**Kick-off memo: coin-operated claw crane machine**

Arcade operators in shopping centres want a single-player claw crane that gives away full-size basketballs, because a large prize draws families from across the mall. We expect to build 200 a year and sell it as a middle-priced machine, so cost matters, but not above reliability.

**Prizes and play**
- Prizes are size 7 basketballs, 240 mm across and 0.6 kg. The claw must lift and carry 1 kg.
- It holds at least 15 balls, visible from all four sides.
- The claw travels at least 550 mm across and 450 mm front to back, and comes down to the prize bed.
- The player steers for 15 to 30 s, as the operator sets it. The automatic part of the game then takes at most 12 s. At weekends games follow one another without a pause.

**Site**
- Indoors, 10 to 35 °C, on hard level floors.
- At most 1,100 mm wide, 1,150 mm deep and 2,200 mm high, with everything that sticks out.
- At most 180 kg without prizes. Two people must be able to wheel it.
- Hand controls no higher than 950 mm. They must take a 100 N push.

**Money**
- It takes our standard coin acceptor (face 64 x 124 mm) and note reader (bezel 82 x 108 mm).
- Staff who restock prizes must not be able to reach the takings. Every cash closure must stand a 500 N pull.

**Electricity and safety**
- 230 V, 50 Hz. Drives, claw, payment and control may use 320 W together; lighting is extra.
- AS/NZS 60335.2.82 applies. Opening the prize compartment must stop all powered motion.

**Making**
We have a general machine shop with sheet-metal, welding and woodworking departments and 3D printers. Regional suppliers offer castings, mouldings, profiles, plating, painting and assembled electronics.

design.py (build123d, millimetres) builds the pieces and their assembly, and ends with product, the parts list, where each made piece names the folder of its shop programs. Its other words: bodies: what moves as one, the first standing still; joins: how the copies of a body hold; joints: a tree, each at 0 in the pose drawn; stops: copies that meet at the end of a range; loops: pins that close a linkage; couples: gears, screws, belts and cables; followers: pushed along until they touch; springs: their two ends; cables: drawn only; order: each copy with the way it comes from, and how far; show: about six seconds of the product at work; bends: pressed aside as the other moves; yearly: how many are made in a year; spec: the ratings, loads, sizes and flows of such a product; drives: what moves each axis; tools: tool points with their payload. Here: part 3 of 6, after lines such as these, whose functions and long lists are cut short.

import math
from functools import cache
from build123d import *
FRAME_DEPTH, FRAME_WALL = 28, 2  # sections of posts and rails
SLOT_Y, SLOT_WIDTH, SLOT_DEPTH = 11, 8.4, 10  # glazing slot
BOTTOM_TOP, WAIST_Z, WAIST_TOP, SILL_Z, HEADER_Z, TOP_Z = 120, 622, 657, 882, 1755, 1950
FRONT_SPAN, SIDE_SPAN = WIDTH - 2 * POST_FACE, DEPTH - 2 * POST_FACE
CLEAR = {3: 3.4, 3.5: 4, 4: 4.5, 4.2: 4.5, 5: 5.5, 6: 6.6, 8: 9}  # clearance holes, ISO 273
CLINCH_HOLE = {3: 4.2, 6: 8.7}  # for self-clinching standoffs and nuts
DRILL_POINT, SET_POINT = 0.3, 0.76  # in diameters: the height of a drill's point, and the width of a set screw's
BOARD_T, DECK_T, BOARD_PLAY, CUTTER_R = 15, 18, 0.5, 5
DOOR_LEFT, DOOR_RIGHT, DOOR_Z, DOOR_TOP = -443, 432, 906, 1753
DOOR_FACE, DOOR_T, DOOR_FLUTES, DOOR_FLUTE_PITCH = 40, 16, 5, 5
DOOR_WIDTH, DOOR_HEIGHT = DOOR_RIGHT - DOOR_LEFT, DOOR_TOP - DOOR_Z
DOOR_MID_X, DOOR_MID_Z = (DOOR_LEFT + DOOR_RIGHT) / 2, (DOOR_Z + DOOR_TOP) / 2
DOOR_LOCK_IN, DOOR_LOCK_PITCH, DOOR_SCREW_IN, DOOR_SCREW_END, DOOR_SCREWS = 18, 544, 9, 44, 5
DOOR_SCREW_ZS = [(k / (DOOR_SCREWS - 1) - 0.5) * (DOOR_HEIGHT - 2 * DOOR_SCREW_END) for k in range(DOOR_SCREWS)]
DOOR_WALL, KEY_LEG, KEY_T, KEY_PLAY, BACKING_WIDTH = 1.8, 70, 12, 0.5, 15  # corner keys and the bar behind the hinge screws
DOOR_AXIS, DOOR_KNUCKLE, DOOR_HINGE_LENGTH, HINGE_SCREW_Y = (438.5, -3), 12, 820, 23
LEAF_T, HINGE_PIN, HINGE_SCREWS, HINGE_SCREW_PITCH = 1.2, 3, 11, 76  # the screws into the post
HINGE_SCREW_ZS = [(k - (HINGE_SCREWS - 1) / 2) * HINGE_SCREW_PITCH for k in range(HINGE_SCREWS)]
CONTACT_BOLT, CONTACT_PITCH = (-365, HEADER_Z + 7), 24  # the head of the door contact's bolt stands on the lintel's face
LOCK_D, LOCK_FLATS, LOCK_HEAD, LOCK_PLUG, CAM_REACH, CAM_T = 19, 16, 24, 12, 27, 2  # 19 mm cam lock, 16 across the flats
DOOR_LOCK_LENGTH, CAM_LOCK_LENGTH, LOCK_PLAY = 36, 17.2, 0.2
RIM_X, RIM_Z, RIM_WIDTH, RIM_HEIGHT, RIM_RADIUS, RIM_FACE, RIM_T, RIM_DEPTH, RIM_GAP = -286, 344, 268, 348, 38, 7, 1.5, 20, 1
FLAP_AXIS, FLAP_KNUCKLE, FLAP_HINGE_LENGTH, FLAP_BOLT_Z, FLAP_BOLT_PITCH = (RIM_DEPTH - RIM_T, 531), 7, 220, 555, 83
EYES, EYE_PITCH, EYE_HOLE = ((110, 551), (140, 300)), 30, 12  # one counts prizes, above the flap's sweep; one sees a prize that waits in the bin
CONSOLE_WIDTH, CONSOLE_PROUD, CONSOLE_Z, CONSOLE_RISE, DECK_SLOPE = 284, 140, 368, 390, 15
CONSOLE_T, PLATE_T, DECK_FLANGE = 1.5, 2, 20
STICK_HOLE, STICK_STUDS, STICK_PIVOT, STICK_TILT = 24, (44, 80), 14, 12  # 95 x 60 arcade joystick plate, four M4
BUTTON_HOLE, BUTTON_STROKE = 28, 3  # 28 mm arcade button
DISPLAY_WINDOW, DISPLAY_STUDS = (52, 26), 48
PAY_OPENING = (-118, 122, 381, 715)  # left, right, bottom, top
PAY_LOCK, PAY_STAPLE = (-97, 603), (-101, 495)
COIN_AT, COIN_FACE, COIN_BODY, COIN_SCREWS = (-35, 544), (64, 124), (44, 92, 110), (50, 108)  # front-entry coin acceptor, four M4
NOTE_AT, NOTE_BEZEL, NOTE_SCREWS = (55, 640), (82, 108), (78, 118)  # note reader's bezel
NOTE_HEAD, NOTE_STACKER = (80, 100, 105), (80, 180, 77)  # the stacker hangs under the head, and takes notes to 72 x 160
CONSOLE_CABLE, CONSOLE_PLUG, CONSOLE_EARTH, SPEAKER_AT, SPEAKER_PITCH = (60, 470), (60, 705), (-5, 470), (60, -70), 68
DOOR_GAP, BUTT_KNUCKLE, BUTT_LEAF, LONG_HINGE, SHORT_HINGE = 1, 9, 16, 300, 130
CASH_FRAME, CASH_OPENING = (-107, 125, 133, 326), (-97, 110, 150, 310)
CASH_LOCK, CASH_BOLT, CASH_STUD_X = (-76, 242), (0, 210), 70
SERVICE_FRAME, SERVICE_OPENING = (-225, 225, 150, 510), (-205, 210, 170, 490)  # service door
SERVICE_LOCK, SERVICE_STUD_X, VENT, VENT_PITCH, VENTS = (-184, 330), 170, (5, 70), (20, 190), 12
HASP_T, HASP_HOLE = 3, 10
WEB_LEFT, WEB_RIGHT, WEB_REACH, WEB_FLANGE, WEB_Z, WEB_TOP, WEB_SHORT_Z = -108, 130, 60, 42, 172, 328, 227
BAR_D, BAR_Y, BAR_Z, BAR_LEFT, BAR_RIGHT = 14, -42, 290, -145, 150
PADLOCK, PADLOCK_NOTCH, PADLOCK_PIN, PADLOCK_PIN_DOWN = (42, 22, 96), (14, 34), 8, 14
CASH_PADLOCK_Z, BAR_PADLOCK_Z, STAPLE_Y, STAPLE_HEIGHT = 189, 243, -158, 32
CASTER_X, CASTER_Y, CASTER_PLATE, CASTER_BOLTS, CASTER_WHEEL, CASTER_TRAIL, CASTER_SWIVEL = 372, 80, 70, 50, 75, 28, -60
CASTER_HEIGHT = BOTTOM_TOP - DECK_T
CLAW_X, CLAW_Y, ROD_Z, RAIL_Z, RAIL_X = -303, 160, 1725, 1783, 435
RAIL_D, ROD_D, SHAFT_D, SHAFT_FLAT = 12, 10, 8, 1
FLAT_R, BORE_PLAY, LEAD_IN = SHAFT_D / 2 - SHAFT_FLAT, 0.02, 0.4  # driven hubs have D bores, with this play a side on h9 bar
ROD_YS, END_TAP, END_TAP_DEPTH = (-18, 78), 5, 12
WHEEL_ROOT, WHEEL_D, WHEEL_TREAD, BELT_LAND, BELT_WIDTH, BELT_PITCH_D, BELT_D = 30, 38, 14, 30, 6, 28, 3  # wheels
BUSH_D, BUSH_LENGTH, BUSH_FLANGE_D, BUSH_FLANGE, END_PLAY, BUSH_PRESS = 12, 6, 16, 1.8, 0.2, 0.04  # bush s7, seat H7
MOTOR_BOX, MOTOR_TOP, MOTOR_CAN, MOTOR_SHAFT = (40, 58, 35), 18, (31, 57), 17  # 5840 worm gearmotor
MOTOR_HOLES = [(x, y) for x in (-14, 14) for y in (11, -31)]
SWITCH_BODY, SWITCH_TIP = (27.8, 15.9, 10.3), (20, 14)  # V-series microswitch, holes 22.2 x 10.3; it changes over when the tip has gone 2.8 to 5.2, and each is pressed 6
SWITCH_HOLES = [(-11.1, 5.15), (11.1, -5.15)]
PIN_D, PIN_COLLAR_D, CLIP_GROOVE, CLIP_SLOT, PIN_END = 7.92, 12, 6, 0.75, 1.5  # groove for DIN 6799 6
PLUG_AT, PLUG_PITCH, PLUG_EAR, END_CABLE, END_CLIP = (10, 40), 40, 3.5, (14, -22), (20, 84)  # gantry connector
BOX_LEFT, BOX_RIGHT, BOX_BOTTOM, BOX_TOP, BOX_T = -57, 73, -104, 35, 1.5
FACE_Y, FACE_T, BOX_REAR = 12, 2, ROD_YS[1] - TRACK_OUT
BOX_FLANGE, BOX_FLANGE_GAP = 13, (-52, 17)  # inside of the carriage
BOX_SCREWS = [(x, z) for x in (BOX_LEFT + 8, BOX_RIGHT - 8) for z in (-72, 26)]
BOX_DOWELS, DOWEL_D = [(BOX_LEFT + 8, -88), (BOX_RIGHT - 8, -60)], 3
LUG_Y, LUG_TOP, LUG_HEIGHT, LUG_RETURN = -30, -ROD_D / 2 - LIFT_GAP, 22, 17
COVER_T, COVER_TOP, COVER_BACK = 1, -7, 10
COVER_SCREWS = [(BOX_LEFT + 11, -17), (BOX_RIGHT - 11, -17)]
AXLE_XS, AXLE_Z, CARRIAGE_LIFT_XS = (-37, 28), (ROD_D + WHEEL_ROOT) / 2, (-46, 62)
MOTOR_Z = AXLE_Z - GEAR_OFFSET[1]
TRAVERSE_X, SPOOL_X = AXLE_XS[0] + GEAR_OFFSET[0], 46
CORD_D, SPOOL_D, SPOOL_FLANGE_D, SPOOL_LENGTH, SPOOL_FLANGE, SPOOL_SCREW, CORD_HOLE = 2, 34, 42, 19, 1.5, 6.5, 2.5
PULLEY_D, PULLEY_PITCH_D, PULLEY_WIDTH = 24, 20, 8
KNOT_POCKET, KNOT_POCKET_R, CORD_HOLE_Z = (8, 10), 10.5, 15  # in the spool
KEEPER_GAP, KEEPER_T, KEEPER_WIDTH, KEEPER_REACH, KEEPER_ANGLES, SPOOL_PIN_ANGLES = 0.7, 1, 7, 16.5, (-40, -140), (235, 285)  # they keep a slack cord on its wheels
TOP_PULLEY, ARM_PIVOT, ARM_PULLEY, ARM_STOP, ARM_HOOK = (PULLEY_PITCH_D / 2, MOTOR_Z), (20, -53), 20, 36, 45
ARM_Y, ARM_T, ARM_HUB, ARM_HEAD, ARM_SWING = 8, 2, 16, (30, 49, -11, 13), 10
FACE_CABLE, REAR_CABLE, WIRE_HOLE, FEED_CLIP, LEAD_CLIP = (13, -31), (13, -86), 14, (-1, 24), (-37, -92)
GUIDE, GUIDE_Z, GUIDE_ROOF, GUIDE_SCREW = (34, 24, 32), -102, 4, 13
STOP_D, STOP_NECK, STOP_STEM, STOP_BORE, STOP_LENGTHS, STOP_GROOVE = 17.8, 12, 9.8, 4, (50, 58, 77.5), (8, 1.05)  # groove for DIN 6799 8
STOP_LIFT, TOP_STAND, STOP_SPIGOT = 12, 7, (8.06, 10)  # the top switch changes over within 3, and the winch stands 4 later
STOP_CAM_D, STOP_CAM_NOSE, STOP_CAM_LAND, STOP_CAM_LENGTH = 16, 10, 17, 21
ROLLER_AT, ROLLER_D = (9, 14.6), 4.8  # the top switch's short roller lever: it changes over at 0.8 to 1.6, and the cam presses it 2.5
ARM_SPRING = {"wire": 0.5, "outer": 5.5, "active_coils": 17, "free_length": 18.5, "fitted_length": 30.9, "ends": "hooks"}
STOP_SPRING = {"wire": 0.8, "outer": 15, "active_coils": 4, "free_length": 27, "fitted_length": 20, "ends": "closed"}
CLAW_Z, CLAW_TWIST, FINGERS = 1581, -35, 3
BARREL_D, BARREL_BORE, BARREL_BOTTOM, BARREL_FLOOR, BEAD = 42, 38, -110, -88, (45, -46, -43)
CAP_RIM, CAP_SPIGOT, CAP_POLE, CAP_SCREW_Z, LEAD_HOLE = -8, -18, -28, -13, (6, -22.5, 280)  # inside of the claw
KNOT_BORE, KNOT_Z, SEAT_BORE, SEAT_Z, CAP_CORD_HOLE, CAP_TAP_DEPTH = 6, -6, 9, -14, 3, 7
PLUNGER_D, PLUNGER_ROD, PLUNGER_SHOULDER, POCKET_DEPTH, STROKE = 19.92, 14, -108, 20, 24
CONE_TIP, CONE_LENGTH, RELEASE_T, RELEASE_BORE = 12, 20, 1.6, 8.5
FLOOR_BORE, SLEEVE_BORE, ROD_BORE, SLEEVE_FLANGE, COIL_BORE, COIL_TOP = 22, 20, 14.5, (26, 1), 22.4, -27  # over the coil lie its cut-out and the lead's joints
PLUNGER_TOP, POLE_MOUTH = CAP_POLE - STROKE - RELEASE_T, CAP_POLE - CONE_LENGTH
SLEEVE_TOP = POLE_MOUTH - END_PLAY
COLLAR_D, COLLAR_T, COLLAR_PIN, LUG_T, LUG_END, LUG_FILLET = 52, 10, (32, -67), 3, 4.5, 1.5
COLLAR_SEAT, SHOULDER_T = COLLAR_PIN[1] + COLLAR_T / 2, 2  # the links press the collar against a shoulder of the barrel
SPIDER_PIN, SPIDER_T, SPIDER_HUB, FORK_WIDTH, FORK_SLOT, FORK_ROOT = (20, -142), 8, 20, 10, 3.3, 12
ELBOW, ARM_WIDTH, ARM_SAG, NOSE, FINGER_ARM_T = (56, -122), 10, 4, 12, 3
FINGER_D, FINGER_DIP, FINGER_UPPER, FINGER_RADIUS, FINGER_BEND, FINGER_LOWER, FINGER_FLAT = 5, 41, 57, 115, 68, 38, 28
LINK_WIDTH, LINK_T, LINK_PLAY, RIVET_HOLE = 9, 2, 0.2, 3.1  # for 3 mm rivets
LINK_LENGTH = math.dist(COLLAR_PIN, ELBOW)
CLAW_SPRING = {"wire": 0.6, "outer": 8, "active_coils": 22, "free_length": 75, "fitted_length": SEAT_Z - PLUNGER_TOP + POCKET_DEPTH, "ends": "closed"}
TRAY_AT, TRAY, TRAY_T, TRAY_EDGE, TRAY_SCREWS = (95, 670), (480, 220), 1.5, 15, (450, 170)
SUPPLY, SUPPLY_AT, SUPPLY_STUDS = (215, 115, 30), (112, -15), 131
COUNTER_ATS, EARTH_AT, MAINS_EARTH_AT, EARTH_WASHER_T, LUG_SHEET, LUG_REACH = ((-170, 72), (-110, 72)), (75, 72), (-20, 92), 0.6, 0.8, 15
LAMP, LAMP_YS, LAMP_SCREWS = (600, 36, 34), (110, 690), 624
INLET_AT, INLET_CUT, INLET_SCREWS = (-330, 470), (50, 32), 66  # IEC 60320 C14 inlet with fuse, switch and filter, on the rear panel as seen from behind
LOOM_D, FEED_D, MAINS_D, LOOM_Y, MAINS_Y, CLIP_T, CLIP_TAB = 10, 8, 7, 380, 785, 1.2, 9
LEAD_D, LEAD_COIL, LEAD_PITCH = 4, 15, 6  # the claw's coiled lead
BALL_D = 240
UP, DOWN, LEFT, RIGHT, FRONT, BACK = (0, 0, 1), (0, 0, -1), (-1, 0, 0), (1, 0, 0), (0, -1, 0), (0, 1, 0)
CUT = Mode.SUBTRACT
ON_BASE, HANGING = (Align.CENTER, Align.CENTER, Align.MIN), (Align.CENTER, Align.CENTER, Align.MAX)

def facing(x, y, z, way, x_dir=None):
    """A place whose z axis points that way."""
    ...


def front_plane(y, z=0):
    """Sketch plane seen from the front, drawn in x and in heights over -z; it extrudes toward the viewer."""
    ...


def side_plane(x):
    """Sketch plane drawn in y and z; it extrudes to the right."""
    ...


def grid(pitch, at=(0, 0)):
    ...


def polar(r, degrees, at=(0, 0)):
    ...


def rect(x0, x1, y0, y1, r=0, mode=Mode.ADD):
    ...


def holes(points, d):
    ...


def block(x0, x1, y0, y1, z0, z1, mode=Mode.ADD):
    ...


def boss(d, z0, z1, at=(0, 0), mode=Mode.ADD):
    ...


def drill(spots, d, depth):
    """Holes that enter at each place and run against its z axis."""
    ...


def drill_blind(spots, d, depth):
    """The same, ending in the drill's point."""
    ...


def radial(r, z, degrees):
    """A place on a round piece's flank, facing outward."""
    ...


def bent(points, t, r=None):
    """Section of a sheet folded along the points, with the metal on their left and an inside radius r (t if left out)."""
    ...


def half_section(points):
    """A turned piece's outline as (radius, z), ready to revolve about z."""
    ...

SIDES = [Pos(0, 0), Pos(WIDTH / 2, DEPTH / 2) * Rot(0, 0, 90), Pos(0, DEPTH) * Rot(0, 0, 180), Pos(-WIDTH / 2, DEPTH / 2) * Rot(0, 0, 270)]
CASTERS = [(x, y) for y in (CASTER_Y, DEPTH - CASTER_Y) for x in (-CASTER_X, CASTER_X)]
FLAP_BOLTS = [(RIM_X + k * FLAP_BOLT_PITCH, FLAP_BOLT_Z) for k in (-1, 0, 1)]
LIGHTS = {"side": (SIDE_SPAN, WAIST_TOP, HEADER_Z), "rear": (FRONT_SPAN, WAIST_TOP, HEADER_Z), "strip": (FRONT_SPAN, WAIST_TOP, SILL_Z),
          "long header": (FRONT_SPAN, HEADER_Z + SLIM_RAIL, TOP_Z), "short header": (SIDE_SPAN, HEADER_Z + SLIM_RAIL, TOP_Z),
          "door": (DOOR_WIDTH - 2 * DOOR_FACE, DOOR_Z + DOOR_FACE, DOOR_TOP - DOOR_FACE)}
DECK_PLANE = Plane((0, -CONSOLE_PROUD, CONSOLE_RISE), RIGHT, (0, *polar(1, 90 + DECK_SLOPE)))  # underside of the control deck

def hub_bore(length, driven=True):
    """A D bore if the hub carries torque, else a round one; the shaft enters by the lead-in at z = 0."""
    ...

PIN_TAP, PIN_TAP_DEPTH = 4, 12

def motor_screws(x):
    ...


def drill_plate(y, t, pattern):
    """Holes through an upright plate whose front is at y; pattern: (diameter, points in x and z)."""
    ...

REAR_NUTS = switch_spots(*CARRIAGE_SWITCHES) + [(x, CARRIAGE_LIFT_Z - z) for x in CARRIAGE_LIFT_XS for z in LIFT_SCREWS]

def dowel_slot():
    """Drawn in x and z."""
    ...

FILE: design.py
@cache
def make_carriage_box():
    t, front = BOX_T, FACE_Y + FACE_T
    with BuildPart() as part:
        with BuildSketch(Plane.XY.offset(BOX_BOTTOM)):
            add(bent([(BOX_RIGHT - BOX_FLANGE, front), (BOX_RIGHT, front), (BOX_RIGHT, BOX_REAR), (BOX_LEFT, BOX_REAR), (BOX_LEFT, front), (BOX_LEFT + BOX_FLANGE, front)], t))
        extrude(amount=BOX_TOP - BOX_BOTTOM)
        block(BOX_LEFT, BOX_RIGHT, front, front + 3 * t, *BOX_FLANGE_GAP, CUT)  # clears the hoist motor
        drill_plate(front, t, [(CLINCH_HOLE[3], BOX_SCREWS), (DOWEL_D, BOX_DOWELS[:1])])
        with BuildSketch(front_plane(front + t)):
            add(dowel_slot())
        extrude(amount=t, mode=CUT)
        drill_plate(BOX_REAR - t, t, [(BUSH_D, [(x, AXLE_Z) for x in AXLE_XS]), (SHAFT_D + 2, [(TRAVERSE_X, MOTOR_Z)]), (WIRE_HOLE, [REAR_CABLE]), (CLEAR[4], motor_screws(TRAVERSE_X)),
                                      (CLINCH_HOLE[3], REAR_NUTS)])
    return part.part


@cache
def make_carriage_cover():
    t = COVER_T
    with BuildPart() as part:
        with BuildSketch(Plane.XY.offset(BOX_BOTTOM)):
            add(bent([(BOX_LEFT - t - 0.2, COVER_BACK), (BOX_LEFT - t - 0.2, LUG_Y - t), (BOX_RIGHT + t + 0.2, LUG_Y - t), (BOX_RIGHT + t + 0.2, COVER_BACK)], t))
        extrude(amount=COVER_TOP - BOX_BOTTOM)
        drill_plate(LUG_Y - t, t, [(CLEAR[3], COVER_SCREWS)])
    return part.part


KNOT_SPOT, CORD_SPOT = Pos(-KNOT_POCKET_R, 0, SPOOL_LENGTH), radial(SPOOL_D / 2, CORD_HOLE_Z, 180)


@cache
def make_cord_spool():  # the cord passes through the drum, and its knot lies sunk in the pocket
    drum, rim, f = SPOOL_D / 2, SPOOL_FLANGE_D / 2, SPOOL_FLANGE
    with BuildPart() as part:
        revolve(half_section([(0, 0), (rim, 0), (rim, f), (drum, f), (drum, SPOOL_LENGTH - f), (rim, SPOOL_LENGTH - f), (rim, SPOOL_LENGTH), (0, SPOOL_LENGTH)]), Axis.Z)
        add(hub_bore(SPOOL_LENGTH), mode=CUT)
        drill([radial(drum, SPOOL_SCREW, 0)], 4, drum)
        drill_blind([KNOT_SPOT], *KNOT_POCKET)
        drill([CORD_SPOT], CORD_HOLE, drum - KNOT_POCKET_R)
    return part.part


@cache
def make_cord_keeper():  # clamped under a pulley's pin; its two fingers lie closer to the rim than the cord is thick
    reach = PULLEY_D / 2 + KEEPER_GAP + KEEPER_T
    with BuildPart() as part:
        boss(PIN_COLLAR_D + 2, 0, KEEPER_T)
        for a in KEEPER_ANGLES:
            with BuildSketch(Plane(Rot(0, 0, a) * Plane.XZ.location)):
                add(bent([(0, 0), (reach, 0), (reach, KEEPER_REACH)], KEEPER_T))
            extrude(amount=KEEPER_WIDTH / 2, both=True)
        Hole(CLEAR[PIN_TAP] / 2)
    return part.part


PULLEY_GROOVE = 3


@cache
def make_cord_pulley():
    with BuildPart() as part:
        with BuildSketch(Plane.XZ):
            rect(SHAFT_D / 2, PULLEY_D / 2, 0, PULLEY_WIDTH)
            with Locations(((PULLEY_PITCH_D - CORD_D + 3 * PULLEY_GROOVE) / 2, PULLEY_WIDTH / 2)):
                SlotCenterToCenter(2 * PULLEY_GROOVE, PULLEY_GROOVE, mode=CUT)
        revolve(axis=Axis.Z)
    return part.part


@cache
def make_slack_arm():  # drawn about its pivot
    with BuildPart() as part:
        with BuildSketch():
            SlotCenterPoint((ARM_HEAD[0] / 2 + 4, 0), (0, 0), ARM_HUB)
            rect(*ARM_HEAD, 2)
            holes([(0, 0)], SHAFT_D)
            holes([(ARM_PULLEY, 0)], CLEAR[PIN_TAP])
            holes([(ARM_HOOK, ARM_HEAD[2] + 3.5)], 2)
            with BuildLine(mode=Mode.PRIVATE) as swing:  # the stop post runs in this slot
                CenterArc((0, 0), ARM_STOP, 0.2, ARM_SWING - 0.4)
            SlotArc(swing.wire(), CLINCH_HOLE[3] + 0.3, mode=CUT)
        extrude(amount=ARM_T)
    return part.part


@cache
def make_stop_guide():
    width, depth, height = GUIDE
    with BuildPart() as part:
        Box(width, depth, height, align=ON_BASE)
        boss(STOP_D + 0.2, 0, height - GUIDE_ROOF, mode=CUT)
        boss(STOP_STEM + 0.2, 0, height, mode=CUT)
        drill([facing(k * GUIDE_SCREW, -depth / 2, height / 2, FRONT) for k in (-1, 1)], CLEAR[3], depth)
    return part.part


STOP_CLIP_Z = GUIDE_Z + GUIDE[2] + ROD_Z - CLAW_Z


STOP_TOP = STOP_LENGTHS[2] + STOP_SPIGOT[1]


def stop_profile():
    (body, neck, stem), spigot = STOP_LENGTHS, STOP_SPIGOT[0] / 2
    return [(STOP_D / 2, 0), (STOP_D / 2, body), (STOP_NECK / 2, body), (STOP_NECK / 2, neck), (STOP_STEM / 2, neck), (STOP_STEM / 2, stem), (spigot, stem), (spigot, STOP_TOP - LEAD_IN),
            (spigot - LEAD_IN, STOP_TOP)]


@cache
def make_stop_tube():
    """The cord runs through it; the rising claw lifts it, and its cam, past the top switch's roller."""
    with BuildPart() as part:
        with BuildSketch(Plane.XZ):
            Polygon((STOP_BORE / 2, 0), *stop_profile(), (STOP_BORE / 2, STOP_TOP), align=None)
            rect(STOP_GROOVE[0] / 2, STOP_D, STOP_CLIP_Z, STOP_CLIP_Z + STOP_GROOVE[1], mode=CUT)
        revolve(axis=Axis.Z)
    return part.part


@cache
def make_stop_cam():  # its cone presses the roller, and its land holds it so while the winch runs down
    with BuildPart() as part:
        revolve(half_section([(SHAFT_D / 2, 0), (STOP_CAM_D / 2, 0), (STOP_CAM_D / 2, STOP_CAM_LAND), (STOP_CAM_NOSE / 2, STOP_CAM_LENGTH), (SHAFT_D / 2, STOP_CAM_LENGTH)]), Axis.Z)
    return part.part


def coil_spring(spring):
    with BuildPart() as part:
        boss(spring["outer"], 0, spring["fitted_length"])
        boss(spring["outer"] - 2 * spring["wire"], 0, spring["fitted_length"], mode=CUT)
    return part.part


@cache
def make_arm_spring():
    return coil_spring(ARM_SPRING)


@cache
def make_stop_spring():
    return coil_spring(STOP_SPRING)


@cache
def make_claw_spring():
    return coil_spring(CLAW_SPRING)


# ---------------------------------------------------------------- Claw

FINGER_ANGLES = [360 * k / FINGERS for k in range(FINGERS)]
SCREW_ANGLES = [a + 180 / FINGERS for a in FINGER_ANGLES]
SPIGOT_D = BARREL_BORE - 0.1


@cache
def make_claw_barrel():
    r, (bead_d, bead_low, bead_high) = BARREL_D / 2, BEAD
    with BuildPart() as part:
        revolve(half_section([(FLOOR_BORE / 2, BARREL_BOTTOM), (r - 1.5, BARREL_BOTTOM), (r, BARREL_BOTTOM + 1.5), (r, CAP_RIM),
                              (BARREL_BORE / 2 + 0.4, CAP_RIM), (BARREL_BORE / 2, CAP_RIM - 0.4), (BARREL_BORE / 2, BARREL_FLOOR), (FLOOR_BORE / 2, BARREL_FLOOR)]), Axis.Z)
        with BuildSketch(Plane.XZ):
            rect(r, bead_d / 2, bead_low, bead_high)
            rect(r, bead_d / 2, COLLAR_SEAT, COLLAR_SEAT + SHOULDER_T)
        revolve(axis=Axis.Z)
        drill([radial(r, CAP_SCREW_Z, a) for a in SCREW_ANGLES], CLEAR[3], 4)
        drill([radial(r, *LEAD_HOLE[1:])], LEAD_HOLE[0], 4)
    return part.part


@cache
def make_claw_cap():
    """Closes the barrel and is the solenoid's fixed pole; the cord is knotted inside it."""
    r, spigot, pole = BARREL_D / 2, SPIGOT_D / 2, FLOOR_BORE / 2
    with BuildPart() as part:
        revolve(half_section([(CAP_CORD_HOLE / 2, -0.8), (CAP_CORD_HOLE / 2 + 0.8, 0), (r - 1.5, 0), (r, -1.5), (r, CAP_RIM), (spigot, CAP_RIM), (spigot, CAP_SPIGOT + 0.5), (spigot - 0.5, CAP_SPIGOT), (pole, CAP_SPIGOT),
                              (pole, POLE_MOUTH + 0.3), (pole - 0.3, POLE_MOUTH), (SLEEVE_BORE / 2, POLE_MOUTH), (CONE_TIP / 2, CAP_POLE), (SEAT_BORE / 2, CAP_POLE), (SEAT_BORE / 2, SEAT_Z), (KNOT_BORE / 2, SEAT_Z), (KNOT_BORE / 2, KNOT_Z),
                              (CAP_CORD_HOLE / 2, KNOT_Z)]), Axis.Z)
        drill([radial(spigot, CAP_SCREW_Z, a) for a in SCREW_ANGLES], 3, CAP_TAP_DEPTH)
    return part.part


COIL_Z = BARREL_FLOOR + SLEEVE_FLANGE[1]


def sleeve_profile():
    """Its outside, from below."""
    tube, flange = FLOOR_BORE / 2 - 0.03, SLEEVE_FLANGE[0] / 2
    return [(tube - 0.2, BARREL_BOTTOM), (tube, BARREL_BOTTOM + 0.2), (tube, BARREL_FLOOR), (flange, BARREL_FLOOR), (flange, COIL_Z), (tube, COIL_Z), (tube, SLEEVE_TOP - 0.2), (tube - 0.2, SLEEVE_TOP)]


@cache
def make_plunger_sleeve():  # guides the plunger, and its lip stops it; the coil stands on its flange
    with BuildPart() as part:
        revolve(half_section([(ROD_BORE / 2, BARREL_BOTTOM), *sleeve_profile(), (SLEEVE_BORE / 2, SLEEVE_TOP), (SLEEVE_BORE / 2, PLUNGER_SHOULDER), (ROD_BORE / 2, PLUNGER_SHOULDER)]), Axis.Z)
    return part.part


@cache
def make_release_washer():  # keeps the plunger from sticking to the pole
    with BuildPart() as part:
        boss(CONE_TIP - 0.2, 0, RELEASE_T)
        Hole(RELEASE_BORE / 2)
    return part.part


PLUNGER_END = SPIDER_PIN[1] + SPIDER_T / 2


@cache
def make_claw_plunger():
    r, rod = PLUNGER_D / 2, PLUNGER_ROD / 2
    with BuildPart() as part:
        revolve(half_section([(0, PLUNGER_END), (rod - 0.5, PLUNGER_END), (rod, PLUNGER_END + 0.5), (rod, PLUNGER_SHOULDER), (r, PLUNGER_SHOULDER), (r, PLUNGER_TOP - CONE_LENGTH),
                              (CONE_TIP / 2, PLUNGER_TOP), (0, PLUNGER_TOP)]), Axis.Z)
        drill([Pos(0, 0, PLUNGER_TOP)], SEAT_BORE, POCKET_DEPTH)
        drill([facing(0, 0, PLUNGER_END, DOWN)], END_TAP, END_TAP_DEPTH)
    return part.part


def star(hub_d, reach, width, r):
    """A hub with one lug for each finger."""
    with BuildSketch() as outline:
        Circle(hub_d / 2)
        with PolarLocations(0, FINGERS):
            Rectangle(reach, width, align=(Align.MIN, Align.CENTER))
        fillet(outline.vertices().filter_by(lambda v: abs(math.hypot(v.X, v.Y) - hub_d / 2) < 0.01), r)
    return outline.sketch


def across_lugs(r, width):
    return [Rot(0, 0, a) * facing(r, width / 2, 0, BACK) for a in FINGER_ANGLES]


@cache
def make_claw_collar():
    with BuildPart() as part:
        extrude(star(COLLAR_D, COLLAR_PIN[0] + LUG_END, LUG_T, LUG_FILLET + 0.1), COLLAR_T / 2, both=True)
        Hole(BARREL_D / 2 + 0.05)
        drill(across_lugs(COLLAR_PIN[0], LUG_T), RIVET_HOLE, LUG_T)
        drill([radial(COLLAR_D / 2, 0, a) for a in SCREW_ANGLES], 4, 6)
    return part.part


def spider_outline():
    return star(SPIDER_HUB, SPIDER_PIN[0] + LUG_END, FORK_WIDTH, 4)


@cache
def make_claw_spider():
    with BuildPart() as part:
        with BuildSketch():
            add(spider_outline())
            with PolarLocations(FORK_ROOT + SPIDER_PIN[0] / 2, FINGERS):
                SlotOverall(SPIDER_PIN[0], FORK_SLOT, mode=CUT)
            Circle(CLEAR[END_TAP] / 2, mode=CUT)
        extrude(amount=SPIDER_T / 2, both=True)
        drill(across_lugs(SPIDER_PIN[0], FORK_WIDTH), RIVET_HOLE, FORK_WIDTH)
    return part.part


KNEE = (ELBOW[0] - SPIDER_PIN[0], ELBOW[1] - SPIDER_PIN[1])  # the elbow, seen from the spider's rivet


@cache
def make_finger_arm():
    with BuildPart() as part:
        with BuildSketch():
            with BuildLine(mode=Mode.PRIVATE) as spine:
                SagittaArc((0, 0), KNEE, -ARM_SAG)
            SlotArc(spine.wire(), ARM_WIDTH)
            with Locations(Pos(*KNEE) * Rot(0, 0, -FINGER_DIP)):
                Rectangle(NOSE, FINGER_D + 1, align=(Align.MIN, Align.CENTER))
            holes([(0, 0), KNEE], RIVET_HOLE)
        extrude(amount=FINGER_ARM_T / 2, both=True)
    return part.part


FINGER_TIP = (0.4 * FINGER_D, 1.96 * FINGER_D, 1.2 * FINGER_D)  # the hammered tip: thickness, width, run-out


@cache
def make_claw_finger():
    """Starts along x and curves toward -y; its end is hammered to a spoon."""
    round_part = FINGER_LOWER - FINGER_FLAT - FINGER_TIP[2]
    with BuildPart() as part:
        with BuildLine() as path:
            upper = Line((0, 0), (FINGER_UPPER, 0))
            belly = JernArc(upper @ 1, upper % 1, FINGER_RADIUS, -FINGER_BEND)
            lower = Line(belly @ 1, belly @ 1 + belly % 1 * round_part)
        with BuildSketch(Plane.YZ):
            Circle(FINGER_D / 2)
        sweep(path=path.wire())
        end = Plane(lower @ 1, UP, lower % 1)
        with BuildSketch(end):
            Circle(FINGER_D / 2)
        with BuildSketch(end.offset(FINGER_TIP[2])):
            SlotOverall(FINGER_TIP[1], FINGER_TIP[0])
        loft()
        with BuildSketch(end.offset(FINGER_TIP[2])):
            SlotOverall(FINGER_TIP[1], FINGER_TIP[0])
        extrude(amount=FINGER_FLAT)
    return part.part


@cache
def make_claw_link():
    with BuildPart() as part:
        with BuildSketch():
            SlotCenterPoint((LINK_LENGTH / 2, 0), (0, 0), LINK_WIDTH)
            holes([(0, 0), (LINK_LENGTH, 0)], RIVET_HOLE)
        extrude(amount=LINK_T)
    return part.part


# ---------------------------------------------------------------- Standard parts

HEADS = {"ISO7380": {3: (5.7, 1.65), 4: (7.6, 2.2), 5: (9.5, 2.75), 6: (10.5, 3.3)}, "ISO7045": {3: (5.6, 2.4), 4: (8, 3.1)}, "ONEWAY": {3: (5.7, 1.65), 4: (7.6, 2.2)},
         "TAPPING": {3.5: (6.6, 2.9), 4.2: (8, 3.5)}, "ISO4017": {8: (13, 5.3)}}
NUTS = {3: (5.5, 2.4), 4: (7, 3.2), 5: (8, 4.7), 6: (10, 5.2), 8: (13, 6.8)}
LOCK_NUT_HEIGHT, CLINCH_BODY = {4: 5, 5: 6.2, 6: 7, 8: 9.2}, {3: (6.3, 1.5), 6: (11, 4)}
WASHERS = {4: (4.3, 9, 0.8), 5: (5.3, 10, 1), 6: (6.4, 12, 1.6), 8: (8.4, 16, 1.6)}
CLIPS = {6: (12, 0.7), 8: (16, 1)}


def hexagon(flats, z0, z1, mode=Mode.ADD):
    with BuildSketch(Plane.XY.offset(z0)) as outline:
        RegularPolygon(flats / 2, 6, major_radius=False)
    extrude(outline.sketch, z1 - z0, mode=mode)


@cache
def make_standard(name):
    """A catalogue part by its name, such as ISO7380 M4x8."""
    kind, size = name.split()
    d, length = (*map(float, size.lstrip("M").split("x")), 0)[:2]
    r = d / 2
    with BuildPart() as part:
        if kind in HEADS:
            across, high = HEADS[kind][d]
            tip = [(0.1 * d, -length), (r, 0.8 * d - length)] if kind == "TAPPING" else [(0.38 * d, -length), (r, 0.12 * d - length)]
            revolve(half_section([(0, -length), *tip, (r, 0), (0, 0)]), Axis.Z)
            if kind == "ISO4017":
                hexagon(across, 0, high)
            elif kind in ("ISO7380", "ONEWAY"):
                revolve(half_section([(0, 0), (across / 2, 0), (across / 2, 0.15 * high), (0.45 * across, 0.42 * high), (0.2 * across, high), (0, high)]), Axis.Z)
                if kind == "ISO7380":
                    hexagon(0.6 * d, 0.4 * high, high, CUT)
                else:  # each half of the slot has a wall to tighten against, and a slope the other way
                    for a in (0, 180):
                        with BuildSketch(Plane(Rot(0, 0, a) * Plane.YZ.location)):
                            Polygon((-0.1 * d, 0.5 * high), (0.1 * d, 0.5 * high), (0.4 * across, 1.1 * high), (-0.1 * d, 1.1 * high), align=None)
                        extrude(amount=across, mode=CUT)
            else:
                revolve(half_section([(0, 0), (across / 2, 0), (across / 2, 0.5 * high), (0.3 * across, high), (0, high)]), Axis.Z)
                block(-r * 0.9, r * 0.9, -0.1 * d, 0.1 * d, 0.5 * high, high, CUT)
                block(-0.1 * d, 0.1 * d, -r * 0.9, r * 0.9, 0.5 * high, high, CUT)
        elif kind == "ISO4026":
            revolve(half_section([(0, -length), (SET_POINT * r, -length), (r, 0.12 * d - length), (r, 0), (0, 0)]), Axis.Z)
            hexagon(r, -1.9, 0, CUT)
        elif kind in ("ISO4032", "ISO10511"):
            hexagon(NUTS[d][0], 0, NUTS[d][1])
            if kind == "ISO10511":
                boss(0.9 * NUTS[d][0], 0, LOCK_NUT_HEIGHT[d])
            Hole(r)
        elif kind == "ISO7089":
            boss(WASHERS[d][1], 0, WASHERS[d][2])
            Hole(WASHERS[d][0] / 2)
        elif kind == "DIN6799":
            boss(CLIPS[d][0], 0, CLIPS[d][1])
            Hole(r)
            block(0, 2 * d, -0.44 * d, 0.44 * d, 0, 2, CUT)
        elif kind == "RIVET":
            revolve(half_section([(0, 1.8), (1.7, 1.3), (2.6, 0), (r, 0), (r, -length), (2.6, -length), (1.7, -length - 1.3), (0, -length - 1.8)]), Axis.Z)
        elif kind == "STANDOFF":
            boss(CLINCH_HOLE[d], 0, length)
            Hole(r)
        elif kind == "CLINCH":
            boss(CLINCH_BODY[d][0], 0, CLINCH_BODY[d][1])
            boss(CLINCH_HOLE[d], -0.9, 0)
            Hole(r)
        elif kind in ("STUD", "MAGNET", "ISO2338"):
            boss(d, 0, length)
        elif kind == "ORING":
            Torus(r + length / 2, length / 2)
    return part.part


# ---------------------------------------------------------------- Bought units, drawn by their outsides

@cache
def make_gearmotor():
    (width, height, thick), (can_d, can_length) = MOTOR_BOX, MOTOR_CAN
    with BuildPart() as part:
        with BuildSketch():
            rect(-width / 2, width / 2, MOTOR_TOP - height, MOTOR_TOP, 4)
        extrude(amount=-thick)
        with BuildSketch(Plane((0, MOTOR_TOP - height, -thick / 2), RIGHT, FRONT)):
            Circle(can_d / 2)
        extrude(amount=can_length)
        drill([Pos(*p) for p in MOTOR_HOLES], 4, 8)
        drill([Pos()], SHAFT_D + 0.05, 30)
    return part.part


@cache
def make_motor_shaft():
    with BuildPart() as part:
        boss(SHAFT_D, -29.95, MOTOR_SHAFT)
        chamfer(part.edges().sort_by(Axis.Z)[-1], LEAD_IN)
        block(FLAT_R, SHAFT_D, -SHAFT_D, SHAFT_D, 3, MOTOR_SHAFT, CUT)
    return part.part


@cache
def make_bronze_bush():
    with BuildPart() as part:
        boss(BUSH_FLANGE_D, 0, BUSH_FLANGE)
        boss(BUSH_D + BUSH_PRESS, BUSH_FLANGE - BUSH_LENGTH, 0)
        Hole(SHAFT_D / 2 + 0.025)
    return part.part


@cache
def make_shaft_collar():  # DIN 705 A8
    with BuildPart() as part:
        boss(16, 0, 8)
        Hole(SHAFT_D / 2)
        drill([radial(8, 4, 0)], 4, 8)
    return part.part


@cache
def make_round_belt(centres):
    with BuildPart() as part:
        with BuildSketch(mode=Mode.PRIVATE) as loop:
            SlotCenterToCenter(centres, BELT_PITCH_D)
        path = loop.wire()
        with BuildSketch(Plane(path @ 0, z_dir=path % 0)):
            Circle(BELT_D / 2)
        sweep(path=path)
    return part.part


SWITCH_HINGE = (-11, SWITCH_BODY[1] / 2 + 1.6)


@cache
def make_microswitch():
    length, height, thick = SWITCH_BODY
    with BuildPart() as part:
        with BuildSketch():
            RectangleRounded(length, height, 2.5)
            rect(SWITCH_HINGE[0] - 1.5, SWITCH_HINGE[0], 0, SWITCH_HINGE[1] + 0.6)
            holes(SWITCH_HOLES, 3.1)
        extrude(amount=thick / 2, both=True)
        for y in (-4, 0):  # tabs
            block(-length / 2 - 6, -length / 2, y - 0.3, y + 0.3, -2.4, 2.4)
    return part.part


@cache
def make_switch_lever():
    with BuildPart() as part:
        with BuildSketch():
            Polygon((SWITCH_HINGE[0], SWITCH_HINGE[1] - 0.3), (SWITCH_TIP[0], SWITCH_TIP[1] - 0.3), SWITCH_TIP, SWITCH_HINGE, align=None)
        extrude(amount=2.15, both=True)
    return part.part


@cache
def make_roller_lever():
    foot = (ROLLER_AT[0], ROLLER_AT[1] - ROLLER_D / 2 + 0.4)
    with BuildPart() as part:
        with BuildSketch():
            Polygon((SWITCH_HINGE[0], SWITCH_HINGE[1] - 0.3), (foot[0], foot[1] - 0.3), foot, SWITCH_HINGE, align=None)
            with Locations(ROLLER_AT):
                Circle(ROLLER_D / 2)
                Circle(ROLLER_D / 2 - 0.6, mode=CUT)
        extrude(amount=2.15, both=True)
    return part.part


COIL_TAGS = 15  # radius at which the lead is joined to the coil


@cache
def make_claw_coil():
    with BuildPart() as part:
        boss(BARREL_BORE - 0.4, COIL_Z, COIL_TOP)
        with Locations(Rot(0, 0, LEAD_HOLE[2]) * Pos(COIL_TAGS, 0, COIL_TOP)):  # thermal cut-out and tags; the cap bears on it
            Box(3.5, 12, CAP_SPIGOT - COIL_TOP, align=(Align.MAX, Align.CENTER, Align.MIN))
        boss(COIL_BORE, COIL_Z, CAP_SPIGOT, mode=CUT)
    return part.part


def hinge_half(length, knuckle, leaf, moving, spots=(), d=0):
    """Half of a continuous hinge about z. leaf: rectangles of its section. The fixed half holds the pin."""
    count = 2 * round(length / 100) + 1
    step = length / count
    with BuildPart() as part:
        with BuildSketch():
            Circle(knuckle / 2)
            for box in leaf:
                rect(*box)
        extrude(amount=length / 2, both=True)
        for k in range(0 if moving else 1, count, 2):
            boss(knuckle + 0.4, k * step - length / 2 - 0.1, (k + 1) * step - length / 2 + 0.1, mode=CUT)
        boss(HINGE_PIN + 0.1 * moving, -length / 2, length / 2, mode=CUT if moving else Mode.ADD)
        if spots:
            drill(spots, d, LEAF_T)
    return part.part

@cache
def make_door_hinge(moving):
    """Wrap-around pattern: one leaf lies on the post, the other behind the stile."""
    post_x, edge, back = FRONT_SPAN / 2 - DOOR_AXIS[0], DOOR_RIGHT - DOOR_AXIS[0], DOOR_T - DOOR_AXIS[1]
    if moving:
        return hinge_half(DOOR_HINGE_LENGTH, DOOR_KNUCKLE, [(edge, edge + LEAF_T, 0, back + LEAF_T), (edge - 2 * DOOR_SCREW_IN, edge, back, back + LEAF_T)], True,
                          [facing(edge - DOOR_SCREW_IN, back, z, FRONT) for z in DOOR_SCREW_ZS], CLINCH_HOLE[3])
    return hinge_half(DOOR_HINGE_LENGTH, DOOR_KNUCKLE, [(post_x - LEAF_T, post_x, 0, FRAME_DEPTH - DOOR_AXIS[1])], False,
                      [facing(post_x, HINGE_SCREW_Y - DOOR_AXIS[1], z, RIGHT) for z in HINGE_SCREW_ZS], CLEAR[4.2])


BUTT_AXIS = 3  # the pin stands so far in front of the leaves


@cache
def make_butt_hinge(length, moving):
    return hinge_half(length, BUTT_KNUCKLE, [(0, -BUTT_LEAF if moving else BUTT_LEAF, BUTT_AXIS, BUTT_AXIS + LEAF_T)], moving)


@cache
def make_flap_hinge(moving):
    """Its x is the cabinet's depth, and its y the height."""
    wall = BOARD_T - FLAP_AXIS[0]
    if moving:
        return hinge_half(FLAP_HINGE_LENGTH, FLAP_KNUCKLE, [(-LEAF_T, 0, -17, 0)], True)
    return hinge_half(FLAP_HINGE_LENGTH, FLAP_KNUCKLE, [(wall, wall + LEAF_T, 0, 32)], False, [facing(wall, z - FLAP_AXIS[1], x - RIM_X, LEFT) for x, z in FLAP_BOLTS], CLEAR[4])


@cache
def make_lock_body(length):
    with BuildPart() as part:
        with BuildSketch():
            Circle(LOCK_D / 2)
            Rectangle(LOCK_FLATS, 2 * LOCK_D, mode=Mode.INTERSECT)
        extrude(amount=END_PLAY - length)
        revolve(half_section([(0, 0), (LOCK_HEAD / 2, 0), (LOCK_HEAD / 2, 1), (LOCK_HEAD / 2 - 3.5, 4), (0, 4)]), Axis.Z)
        Hole(LOCK_PLUG / 2 + 0.03)
        boss(LOCK_PLUG + 2.1, 1, 4, mode=CUT)
    return part.part


@cache
def make_lock_plug(length):
    with BuildPart() as part:
        boss(LOCK_PLUG, -length, 1.05)
        boss(LOCK_PLUG + 2, 1.05, 3.5)
        block(-3.5, 3.5, -3.5, 3.5, 0.2 - length - CAM_T, -length)
        boss(9.5, -2, 3.5, mode=CUT)  # way for a tubular key
        boss(6, -2, 3)
        drill([facing(0, 0, 0.2 - length - CAM_T, DOWN)], 4, 8)
    return part.part


@cache
def make_lock_nut():
    with BuildPart() as part:
        hexagon(22, 0, 4)
        Hole(LOCK_D / 2)
    return part.part


@cache
def make_lock_cam():
    with BuildPart() as part:
        with BuildSketch():
            SlotCenterPoint((4 - CAM_REACH / 2, 0), (0, 0), 16)
            Rectangle(7.05, 7.05, mode=CUT)
        extrude(amount=-CAM_T)
    return part.part


@cache
def make_padlock():
    """Straight-shackle pattern, drawn about its shackle."""
    (width, thick, height), (notch, deep) = PADLOCK, PADLOCK_NOTCH
    with BuildPart() as part:
        block(-width / 2, width / 2, -thick / 2, thick / 2, PADLOCK_PIN_DOWN - height, PADLOCK_PIN_DOWN)
        fillet(part.edges().filter_by(Axis.Z), 4)
        block(-notch / 2, notch / 2, -thick, thick, PADLOCK_PIN_DOWN - deep, PADLOCK_PIN_DOWN, CUT)
        drill([facing(width / 2, 0, 0, RIGHT)], PADLOCK_PIN + 0.1, width - 4)
        drill([facing(0, 0, PADLOCK_PIN_DOWN - height, DOWN)], 12, 1)
    return part.part


@cache
def make_padlock_shackle():
    with BuildPart() as part:
        with BuildSketch(side_plane(PADLOCK[0] / 2)):
            Circle(PADLOCK_PIN / 2)
        extrude(amount=4 - PADLOCK[0])
    return part.part


@cache
def make_caster_plate():
    with BuildPart() as part:
        with BuildSketch():
            RectangleRounded(CASTER_PLATE, CASTER_PLATE, 8)
            holes(grid((CASTER_BOLTS, CASTER_BOLTS)), CLEAR[8])
        extrude(amount=-3)
        boss(46, -12, -3)
        boss(14, -16.1, -12)
        boss(22, -18, -16.1)
    return part.part


WHEEL_DROP = CASTER_HEIGHT - CASTER_WHEEL / 2


@cache
def make_caster_fork():
    with BuildPart() as part:
        boss(52, -16, -12.05)
        Hole(7.05)
        for y in (-14, 16.5):
            with BuildSketch(front_plane(y)):
                Polygon((-20, -15), (-20, -22), (CASTER_TRAIL - 9, -WHEEL_DROP - 8), (CASTER_TRAIL + 9, -WHEEL_DROP - 8), (CASTER_TRAIL + 12, -30), (CASTER_TRAIL + 22, -20), (20, -15), align=None)
            extrude(amount=2.5)
        with BuildSketch(front_plane(16.5)):  # brake pedal
            add(bent([(CASTER_TRAIL + 62, -48), (CASTER_TRAIL + 52, -22), (CASTER_TRAIL + 8, -19)][::-1], 2, 8))
        extrude(amount=33)
        with Locations((CASTER_TRAIL, 0, -WHEEL_DROP)):
            Cylinder(4, 39, rotation=(90, 0, 0))
    return part.part


@cache
def make_caster_wheel():
    with BuildPart() as part:
        revolve(half_section([(4.05, -13.8), (10, -13.8), (12, -8), (23, -8), (28, -12), (28, 12), (23, 8), (12, 8), (10, 13.8), (4.05, 13.8)]), Axis.Z)
    return part.part


@cache
def make_caster_tyre():
    with BuildPart() as part:
        with BuildSketch(Plane.XZ) as section:
            rect(28, CASTER_WHEEL / 2, -12, 12)
            fillet(section.vertices().group_by(Axis.X)[-1], 7)
        revolve(axis=Axis.Z)
    return part.part


@cache
def make_joystick_base():
    with BuildPart() as part:
        with BuildSketch():
            RectangleRounded(60, 95, 5)
            holes(grid(STICK_STUDS), CLEAR[4])
        extrude(amount=-1.6)
        block(-27, 27, -30, 30, -38, -1.6)
        lean = math.tan(math.radians(STICK_TILT))
        revolve(half_section([(0, 0), (4.7 + STICK_PIVOT * lean, 0), (4.7, -STICK_PIVOT), (0, -STICK_PIVOT)]), Axis.Z, mode=CUT)
        with Locations((0, 0, -STICK_PIVOT)):
            Sphere(9.05, mode=CUT)
    return part.part


@cache
def make_joystick_lever():
    with BuildPart() as part:
        Sphere(9)
        boss(9, 0, STICK_PIVOT + 26)
        boss(6, 0, STICK_PIVOT + 36)
    return part.part


@cache
def make_joystick_ball():
    with BuildPart() as part:
        with Locations((0, 0, 16)):
            Sphere(17.5)
        block(-20, 20, -20, 20, -5, 0, CUT)
        boss(6, 0, 12, mode=CUT)
    return part.part


@cache
def make_dust_washer():
    with BuildPart() as part:
        boss(46, 0, 1)
        Hole(8.4)
    return part.part


@cache
def make_button_body():
    with BuildPart() as part:
        revolve(half_section([(0, -30), (BUTTON_HOLE / 2, -30), (BUTTON_HOLE / 2, 0), (17, 0), (17, 6), (15, 9), (12.1, 9), (12.1, -6 - BUTTON_STROKE), (0, -6 - BUTTON_STROKE)]), Axis.Z)
        boss(25.2, -6 - BUTTON_STROKE, -4, mode=CUT)
    return part.part


@cache
def make_button_cap():
    with BuildPart() as part:
        boss(24, -6, 13)
        fillet(part.edges().sort_by(Axis.Z)[-1], 2.5)
        boss(25, -6, -4)
    return part.part


@cache
def make_button_nut():
    with BuildPart() as part:
        hexagon(33, -6, 0)
        Hole(BUTTON_HOLE / 2)
    return part.part


@cache
def make_credit_display():
    with BuildPart() as part:
        with BuildSketch():
            RectangleRounded(56, DISPLAY_STUDS + 10, 3)
            holes([(0, k * DISPLAY_STUDS / 2) for k in (-1, 1)], CLEAR[4])
        extrude(amount=-1.6)
        block(-28, 28, -17, 17, -14, 0)
        with BuildSketch():
            RectangleRounded(*DISPLAY_WINDOW, 1)
        extrude(amount=PLATE_T)
    return part.part


@cache
def make_coin_acceptor():
    with BuildPart() as part:
        with BuildSketch():
            RectangleRounded(*COIN_FACE, 4)
            holes(grid(COIN_SCREWS), CLEAR[4])
        extrude(amount=3)
        block(-COIN_BODY[0] / 2, COIN_BODY[0] / 2, -COIN_BODY[1] / 2, COIN_BODY[1] / 2, -COIN_BODY[2], 0)
        block(-14, 14, -44, 54, 3, 6)
        block(-12, 12, -10, 8, 6, 14)  # return button
        block(-5, 5, -42, -12, -20, 6, CUT)  # return cup
        block(-10, 10, 14, 52, 4, 6, CUT)
    return part.part


@cache
def make_coin_entry():
    with BuildPart() as part:
        block(-10, 10, 14, 52, 4, 8)
        block(-1.7, 1.7, 17, 49, 4, 8, CUT)
    return part.part


@cache
def make_note_reader():
    with BuildPart() as part:
        with BuildSketch(Plane.XY.offset(-PLATE_T)):
            RectangleRounded(NOTE_SCREWS[0] + 9, NOTE_SCREWS[1] + 9, 3)
            holes(grid(NOTE_SCREWS), 3)
        extrude(amount=-5)
        block(-NOTE_HEAD[0] / 2, NOTE_HEAD[0] / 2, -NOTE_HEAD[1] / 2, NOTE_HEAD[1] / 2, -NOTE_HEAD[2], -PLATE_T)
        with BuildSketch(Plane.XY.offset(-PLATE_T)):
            RectangleRounded(*NOTE_BEZEL, 1)
        extrude(amount=PLATE_T + 6)
        with BuildSketch(Plane.YZ):  # hood over the mouth
            Polygon((8, 6), (34, 6), (16, 16), (8, 16), align=None)
        extrude(amount=38, both=True)
        block(-36, 36, 3, 6, -30, 6, CUT)
    return part.part


@cache
def make_note_stacker():  # the head feeds each note down into it; it is emptied with the payment door open
    (width, height, depth), top, front = NOTE_STACKER, -NOTE_HEAD[1] / 2, -8
    with BuildPart() as part:
        block(-width / 2, width / 2, top - height, top, front - depth, front)
        fillet(part.edges().filter_by(Axis.Y), 3)
        block(-15, 15, top - 40, top - 25, front - depth, front - depth + 6, CUT)  # finger catch of its lid
    return part.part


@cache
def make_note_lip():
    with BuildPart() as part:
        with BuildSketch(Plane.YZ):
            Polygon((-16, 6), (3, 6), (-3, 24), (-10, 24), align=None)
        extrude(amount=35, both=True)
    return part.part


def eared_box(size, pitch, ear_t, hole, ear=14):
    """A housing on z = 0 with a screw ear at each end of its x."""
    with BuildPart() as part:
        with BuildSketch():
            RectangleRounded(pitch + ear, ear, 3)
            holes([(k * pitch / 2, 0) for k in (-1, 1)], hole)
        extrude(amount=ear_t)
        Box(*size, align=ON_BASE)
    return part.part


@cache
def make_speaker():
    with BuildPart() as part:
        add(eared_box((10, 10, 2), SPEAKER_PITCH, 3, CLEAR[4], 10))
        revolve(half_section([(0, 0), (28.5, 0), (28.5, 3), (16, 12), (16, 22), (0, 22)]), Axis.Z)
        revolve(half_section([(0, 0), (26, 0), (8, 9), (0, 9)]), Axis.Z, mode=CUT)
    return part.part


@cache
def make_power_supply():
    return eared_box((SUPPLY[1], SUPPLY[0], SUPPLY[2]), SUPPLY_STUDS, 1.2, CLEAR[4])


@cache
def make_audit_counter():
    with BuildPart() as part:
        block(-8, 48, -13, 13, 0, 1.2)
        block(8, 48, -13, 13, 1.2, 36)
        Hole(CLEAR[4] / 2)
        block(14, 42, -4, 4, 35, 36, CUT)
    return part.part


@cache
def make_lamp():
    with BuildPart() as part:
        add(eared_box(LAMP, LAMP_SCREWS, 1.2, CLEAR[4.2]))
        fillet(part.edges().filter_by(Axis.X).group_by(Axis.Z)[-1], 15)
    return part.part


@cache
def make_mains_inlet():
    with BuildPart() as part:
        with BuildSketch():
            RectangleRounded(INLET_SCREWS + 12, INLET_CUT[1] + 8, 5)
            holes([(k * INLET_SCREWS / 2, 0) for k in (-1, 1)], CLEAR[4.2])
        extrude(amount=2.5)
        with BuildSketch():
            RectangleRounded(*INLET_CUT, CUTTER_R)
        extrude(amount=-50)
        block(3, 21, -12, 12, -15, 2.5, CUT)
        block(-22, -9, -10, 10, 2.5, 6)  # rocker
        block(-7, 1, -12, 12, 2.5, 3.5)  # fuse drawer
    return part.part


@cache
def make_cord_connector():
    with BuildPart() as part:
        block(3, 21, -12, 12, -15, 2.5)
        block(2, 22, -14, 34, 4, 20)
        block(3, 21, -12, 12, 2.5, 4)
    return part.part


@cache
def make_mains_plug():
    with BuildPart() as part:
        block(-18, 18, 0, 36, 0, 30)
        fillet(part.edges().filter_by(Axis.Y), 8)
        for x, z in ((-8, 20), (8, 20), (0, 8)):
            block(x - 0.8, x + 0.8, 36, 53, z - 3, z + 3)
    return part.part


@cache
def make_loom_connector():
    return eared_box((26, 22, 20), PLUG_PITCH, PLUG_EAR, CLEAR[3], 9)


@cache
def make_earth_washer():  # DIN 6798 A4.3
    with BuildPart() as part:
        boss(8, 0, EARTH_WASHER_T)
        Hole(2.15)
    return part.part


@cache
def make_earth_lug():
    with BuildPart() as part:
        boss(8, 0, LUG_SHEET)
        block(0, LUG_REACH, -1.5, 1.5, 0, LUG_SHEET)
        with BuildSketch(side_plane(LUG_REACH)):
            with Locations((0, 2.2)):
                Circle(2)
        extrude(amount=-7)
        Hole(2.2)
    return part.part


@cache
def make_terminal_strip():
    with BuildPart() as part:
        block(-18, 18, -8, 8, 0, 10)
        Hole(1.6)
        for x in (-15, -10, -5, 5, 10, 15):  # the plugs, each with its key
            block(x - 2, x + 2, -7, 6, 10, 11)
            block(x - 0.5, x + 0.5, 6, 7.5, 10, 11)
    return part.part


@cache
def make_door_contact():
    with BuildPart() as part:
        block(-17, 17, -28, 5, 0, 6)
        drill([Pos(k * CONTACT_PITCH / 2, 0, 6) for k in (-1, 1)], CLEAR[4], 6)
    return part.part


@cache
def make_prize_sensor():
    with BuildPart() as part:
        block(-20, 20, -10, 10, 0, 18)
        drill([facing(k * EYE_PITCH / 2, 0, 0, DOWN) for k in (-1, 1)], 3, 8)
        drill([facing(0, 0, 0, DOWN)], EYE_HOLE - 2, 1)
    return part.part


@cache
def make_grommet(hole, sheet):
    with BuildPart() as part:
        boss(hole + 4, -1.5, sheet + 1.5)
        boss(hole + 4, 0, sheet, mode=CUT)
        boss(hole, 0, sheet)
        Hole(hole / 2 - 1.5)
    return part.part


def clip_rise(d):
    """How far a P-clip holds its cable's axis off the wall."""
    return d / 2 + 0.2 + CLIP_T


@cache
def make_cable_clip(d, screw):
    """Drawn about its screw; the cable runs along y."""
    with BuildPart() as part:
        with BuildSketch(Plane.XZ):
            rect(-5, d / 2 + CLIP_TAB, 0, CLIP_T)
            with Locations((d / 2 + CLIP_TAB, clip_rise(d))):
                Circle(clip_rise(d))
                Circle(clip_rise(d) - CLIP_T, mode=CUT)
        extrude(amount=5, both=True)
        Hole(CLEAR[screw] / 2)
    return part.part


@cache
def make_cable_tie():
    """Round a bridge rod and the feed that lies on it."""
    with BuildPart() as part:
        with BuildSketch():
            for extra, mode in ((2, Mode.ADD), (0, CUT)):
                SlotCenterPoint((0, FEED_D / 2 + 0.1), (0, 0), ROD_D + extra, mode=mode)
        extrude(amount=1.8, both=True)
    return part.part


@cache
def make_lead_bush():
    with BuildPart() as part:
        boss(LEAD_HOLE[0] + 0.4, -2, 0)
        boss(LEAD_HOLE[0] + 2, 0, 2)
        Hole(LEAD_D / 2)
    return part.part


@cache
def make_basketball():
    r = BALL_D / 2
    with BuildPart() as part:
        with BuildSketch(Plane.XZ):
            Circle(r)
            holes([polar(r + 1, a) for a in (-42, 0, 42)], 6)  # channels
            rect(-2 * r, 0, -2 * r, 2 * r, mode=CUT)
        revolve(axis=Axis.Z)
        Torus(r + 1.2, 3, rotation=(90, 0, 37), mode=CUT)
    return part.part


# ---------------------------------------------------------------- Places

STAND = Rot(90, 0, 0)  # stands a flat piece up, with its top face toward the viewer
FLIP = Rot(180, 0, 0)
BRIDGE, CARRIAGE = Pos(0, CLAW_Y, ROD_Z), Pos(CLAW_X, CLAW_Y, ROD_Z)
CLAW = Pos(CLAW_X, CLAW_Y, CLAW_Z) * Rot(0, 0, CLAW_TWIST)
FINGER_PLANES = [CLAW * Rot(0, 0, a) * STAND for a in FINGER_ANGLES]  # x outward, y up
CONSOLE = Pos(0, 0, CONSOLE_Z)
DECK = CONSOLE * DECK_PLANE.location
TRAY_PLACE = Pos(*TRAY_AT, BOTTOM_TOP)
DOOR = Pos(DOOR_MID_X, 0, DOOR_MID_Z)
DOOR_BARS = [DOOR * Rot(0, -90 * k, 0) * Pos(0, 0, -(DOOR_WIDTH if k % 2 else DOOR_HEIGHT) / 2) for k in range(4)]  # bottom, right, top, left
DOOR_KEYS = [bar * Pos(-(DOOR_HEIGHT if k % 2 else DOOR_WIDTH) / 2, DOOR_WALL + KEY_T / 2, 0) * STAND for k, bar in enumerate(DOOR_BARS)]
PAY_BACK = CONSOLE_T - CONSOLE_PROUD
PAY_FACE = PAY_BACK - PLATE_T
CASH_FACE = -PLATE_T
REAR = SIDES[2]


def on_front(at, y):
    return Pos(at[0], y, at[1]) * STAND


def on_back(at, y):
    return facing(at[0], y, at[1], BACK)


def door_place(opening, y):
    return on_front((0, (opening[2] + opening[3]) / 2), y)


def hinge_place(opening, y):
    return Pos(opening[1] - DOOR_GAP - BUTT_KNUCKLE / 2, y - BUTT_AXIS, (opening[2] + opening[3]) / 2)


def light_place(side, light):
    return SIDES[side] * on_front((0, sum(LIGHTS[light][1:]) / 2), SLOT_Y)


PAY_HINGE, CASH_HINGE, SERVICE_HINGE = hinge_place(PAY_OPENING, PAY_BACK), hinge_place(CASH_OPENING, 0), REAR * hinge_place(SERVICE_OPENING, 0)
DOOR_HINGE, FLAP_HINGE = Pos(*DOOR_AXIS, DOOR_MID_Z), facing(RIM_X, *FLAP_AXIS, RIGHT)
DOOR_LOCKS = [on_front((DOOR_LEFT + DOOR_LOCK_IN, DOOR_MID_Z + k * DOOR_LOCK_PITCH / 2), 0) for k in (-1, 1)]
CAM_LOCKS = [on_front(PAY_LOCK, PAY_FACE), on_front(CASH_LOCK, CASH_FACE), REAR * on_front(SERVICE_LOCK, CASH_FACE)]
LOCKS = [(p, DOOR_T, DOOR_LOCK_LENGTH) for p in DOOR_LOCKS] + [(p, PLATE_T, CAM_LOCK_LENGTH) for p in CAM_LOCKS]  # place, door, length
HANG = (HASP_HOLE - PADLOCK_PIN) / 2
PADLOCKS = [Pos(PAY_STAPLE[0], STAPLE_Y, PAY_STAPLE[1] - HANG), Pos(WEB_LEFT, BAR_Y, CASH_PADLOCK_Z - HANG), Pos(WEB_RIGHT + HASP_T, BAR_Y, BAR_PADLOCK_Z - HANG)]
CASTER_TOPS = [Pos(x, y, CASTER_HEIGHT) for x, y in CASTERS]
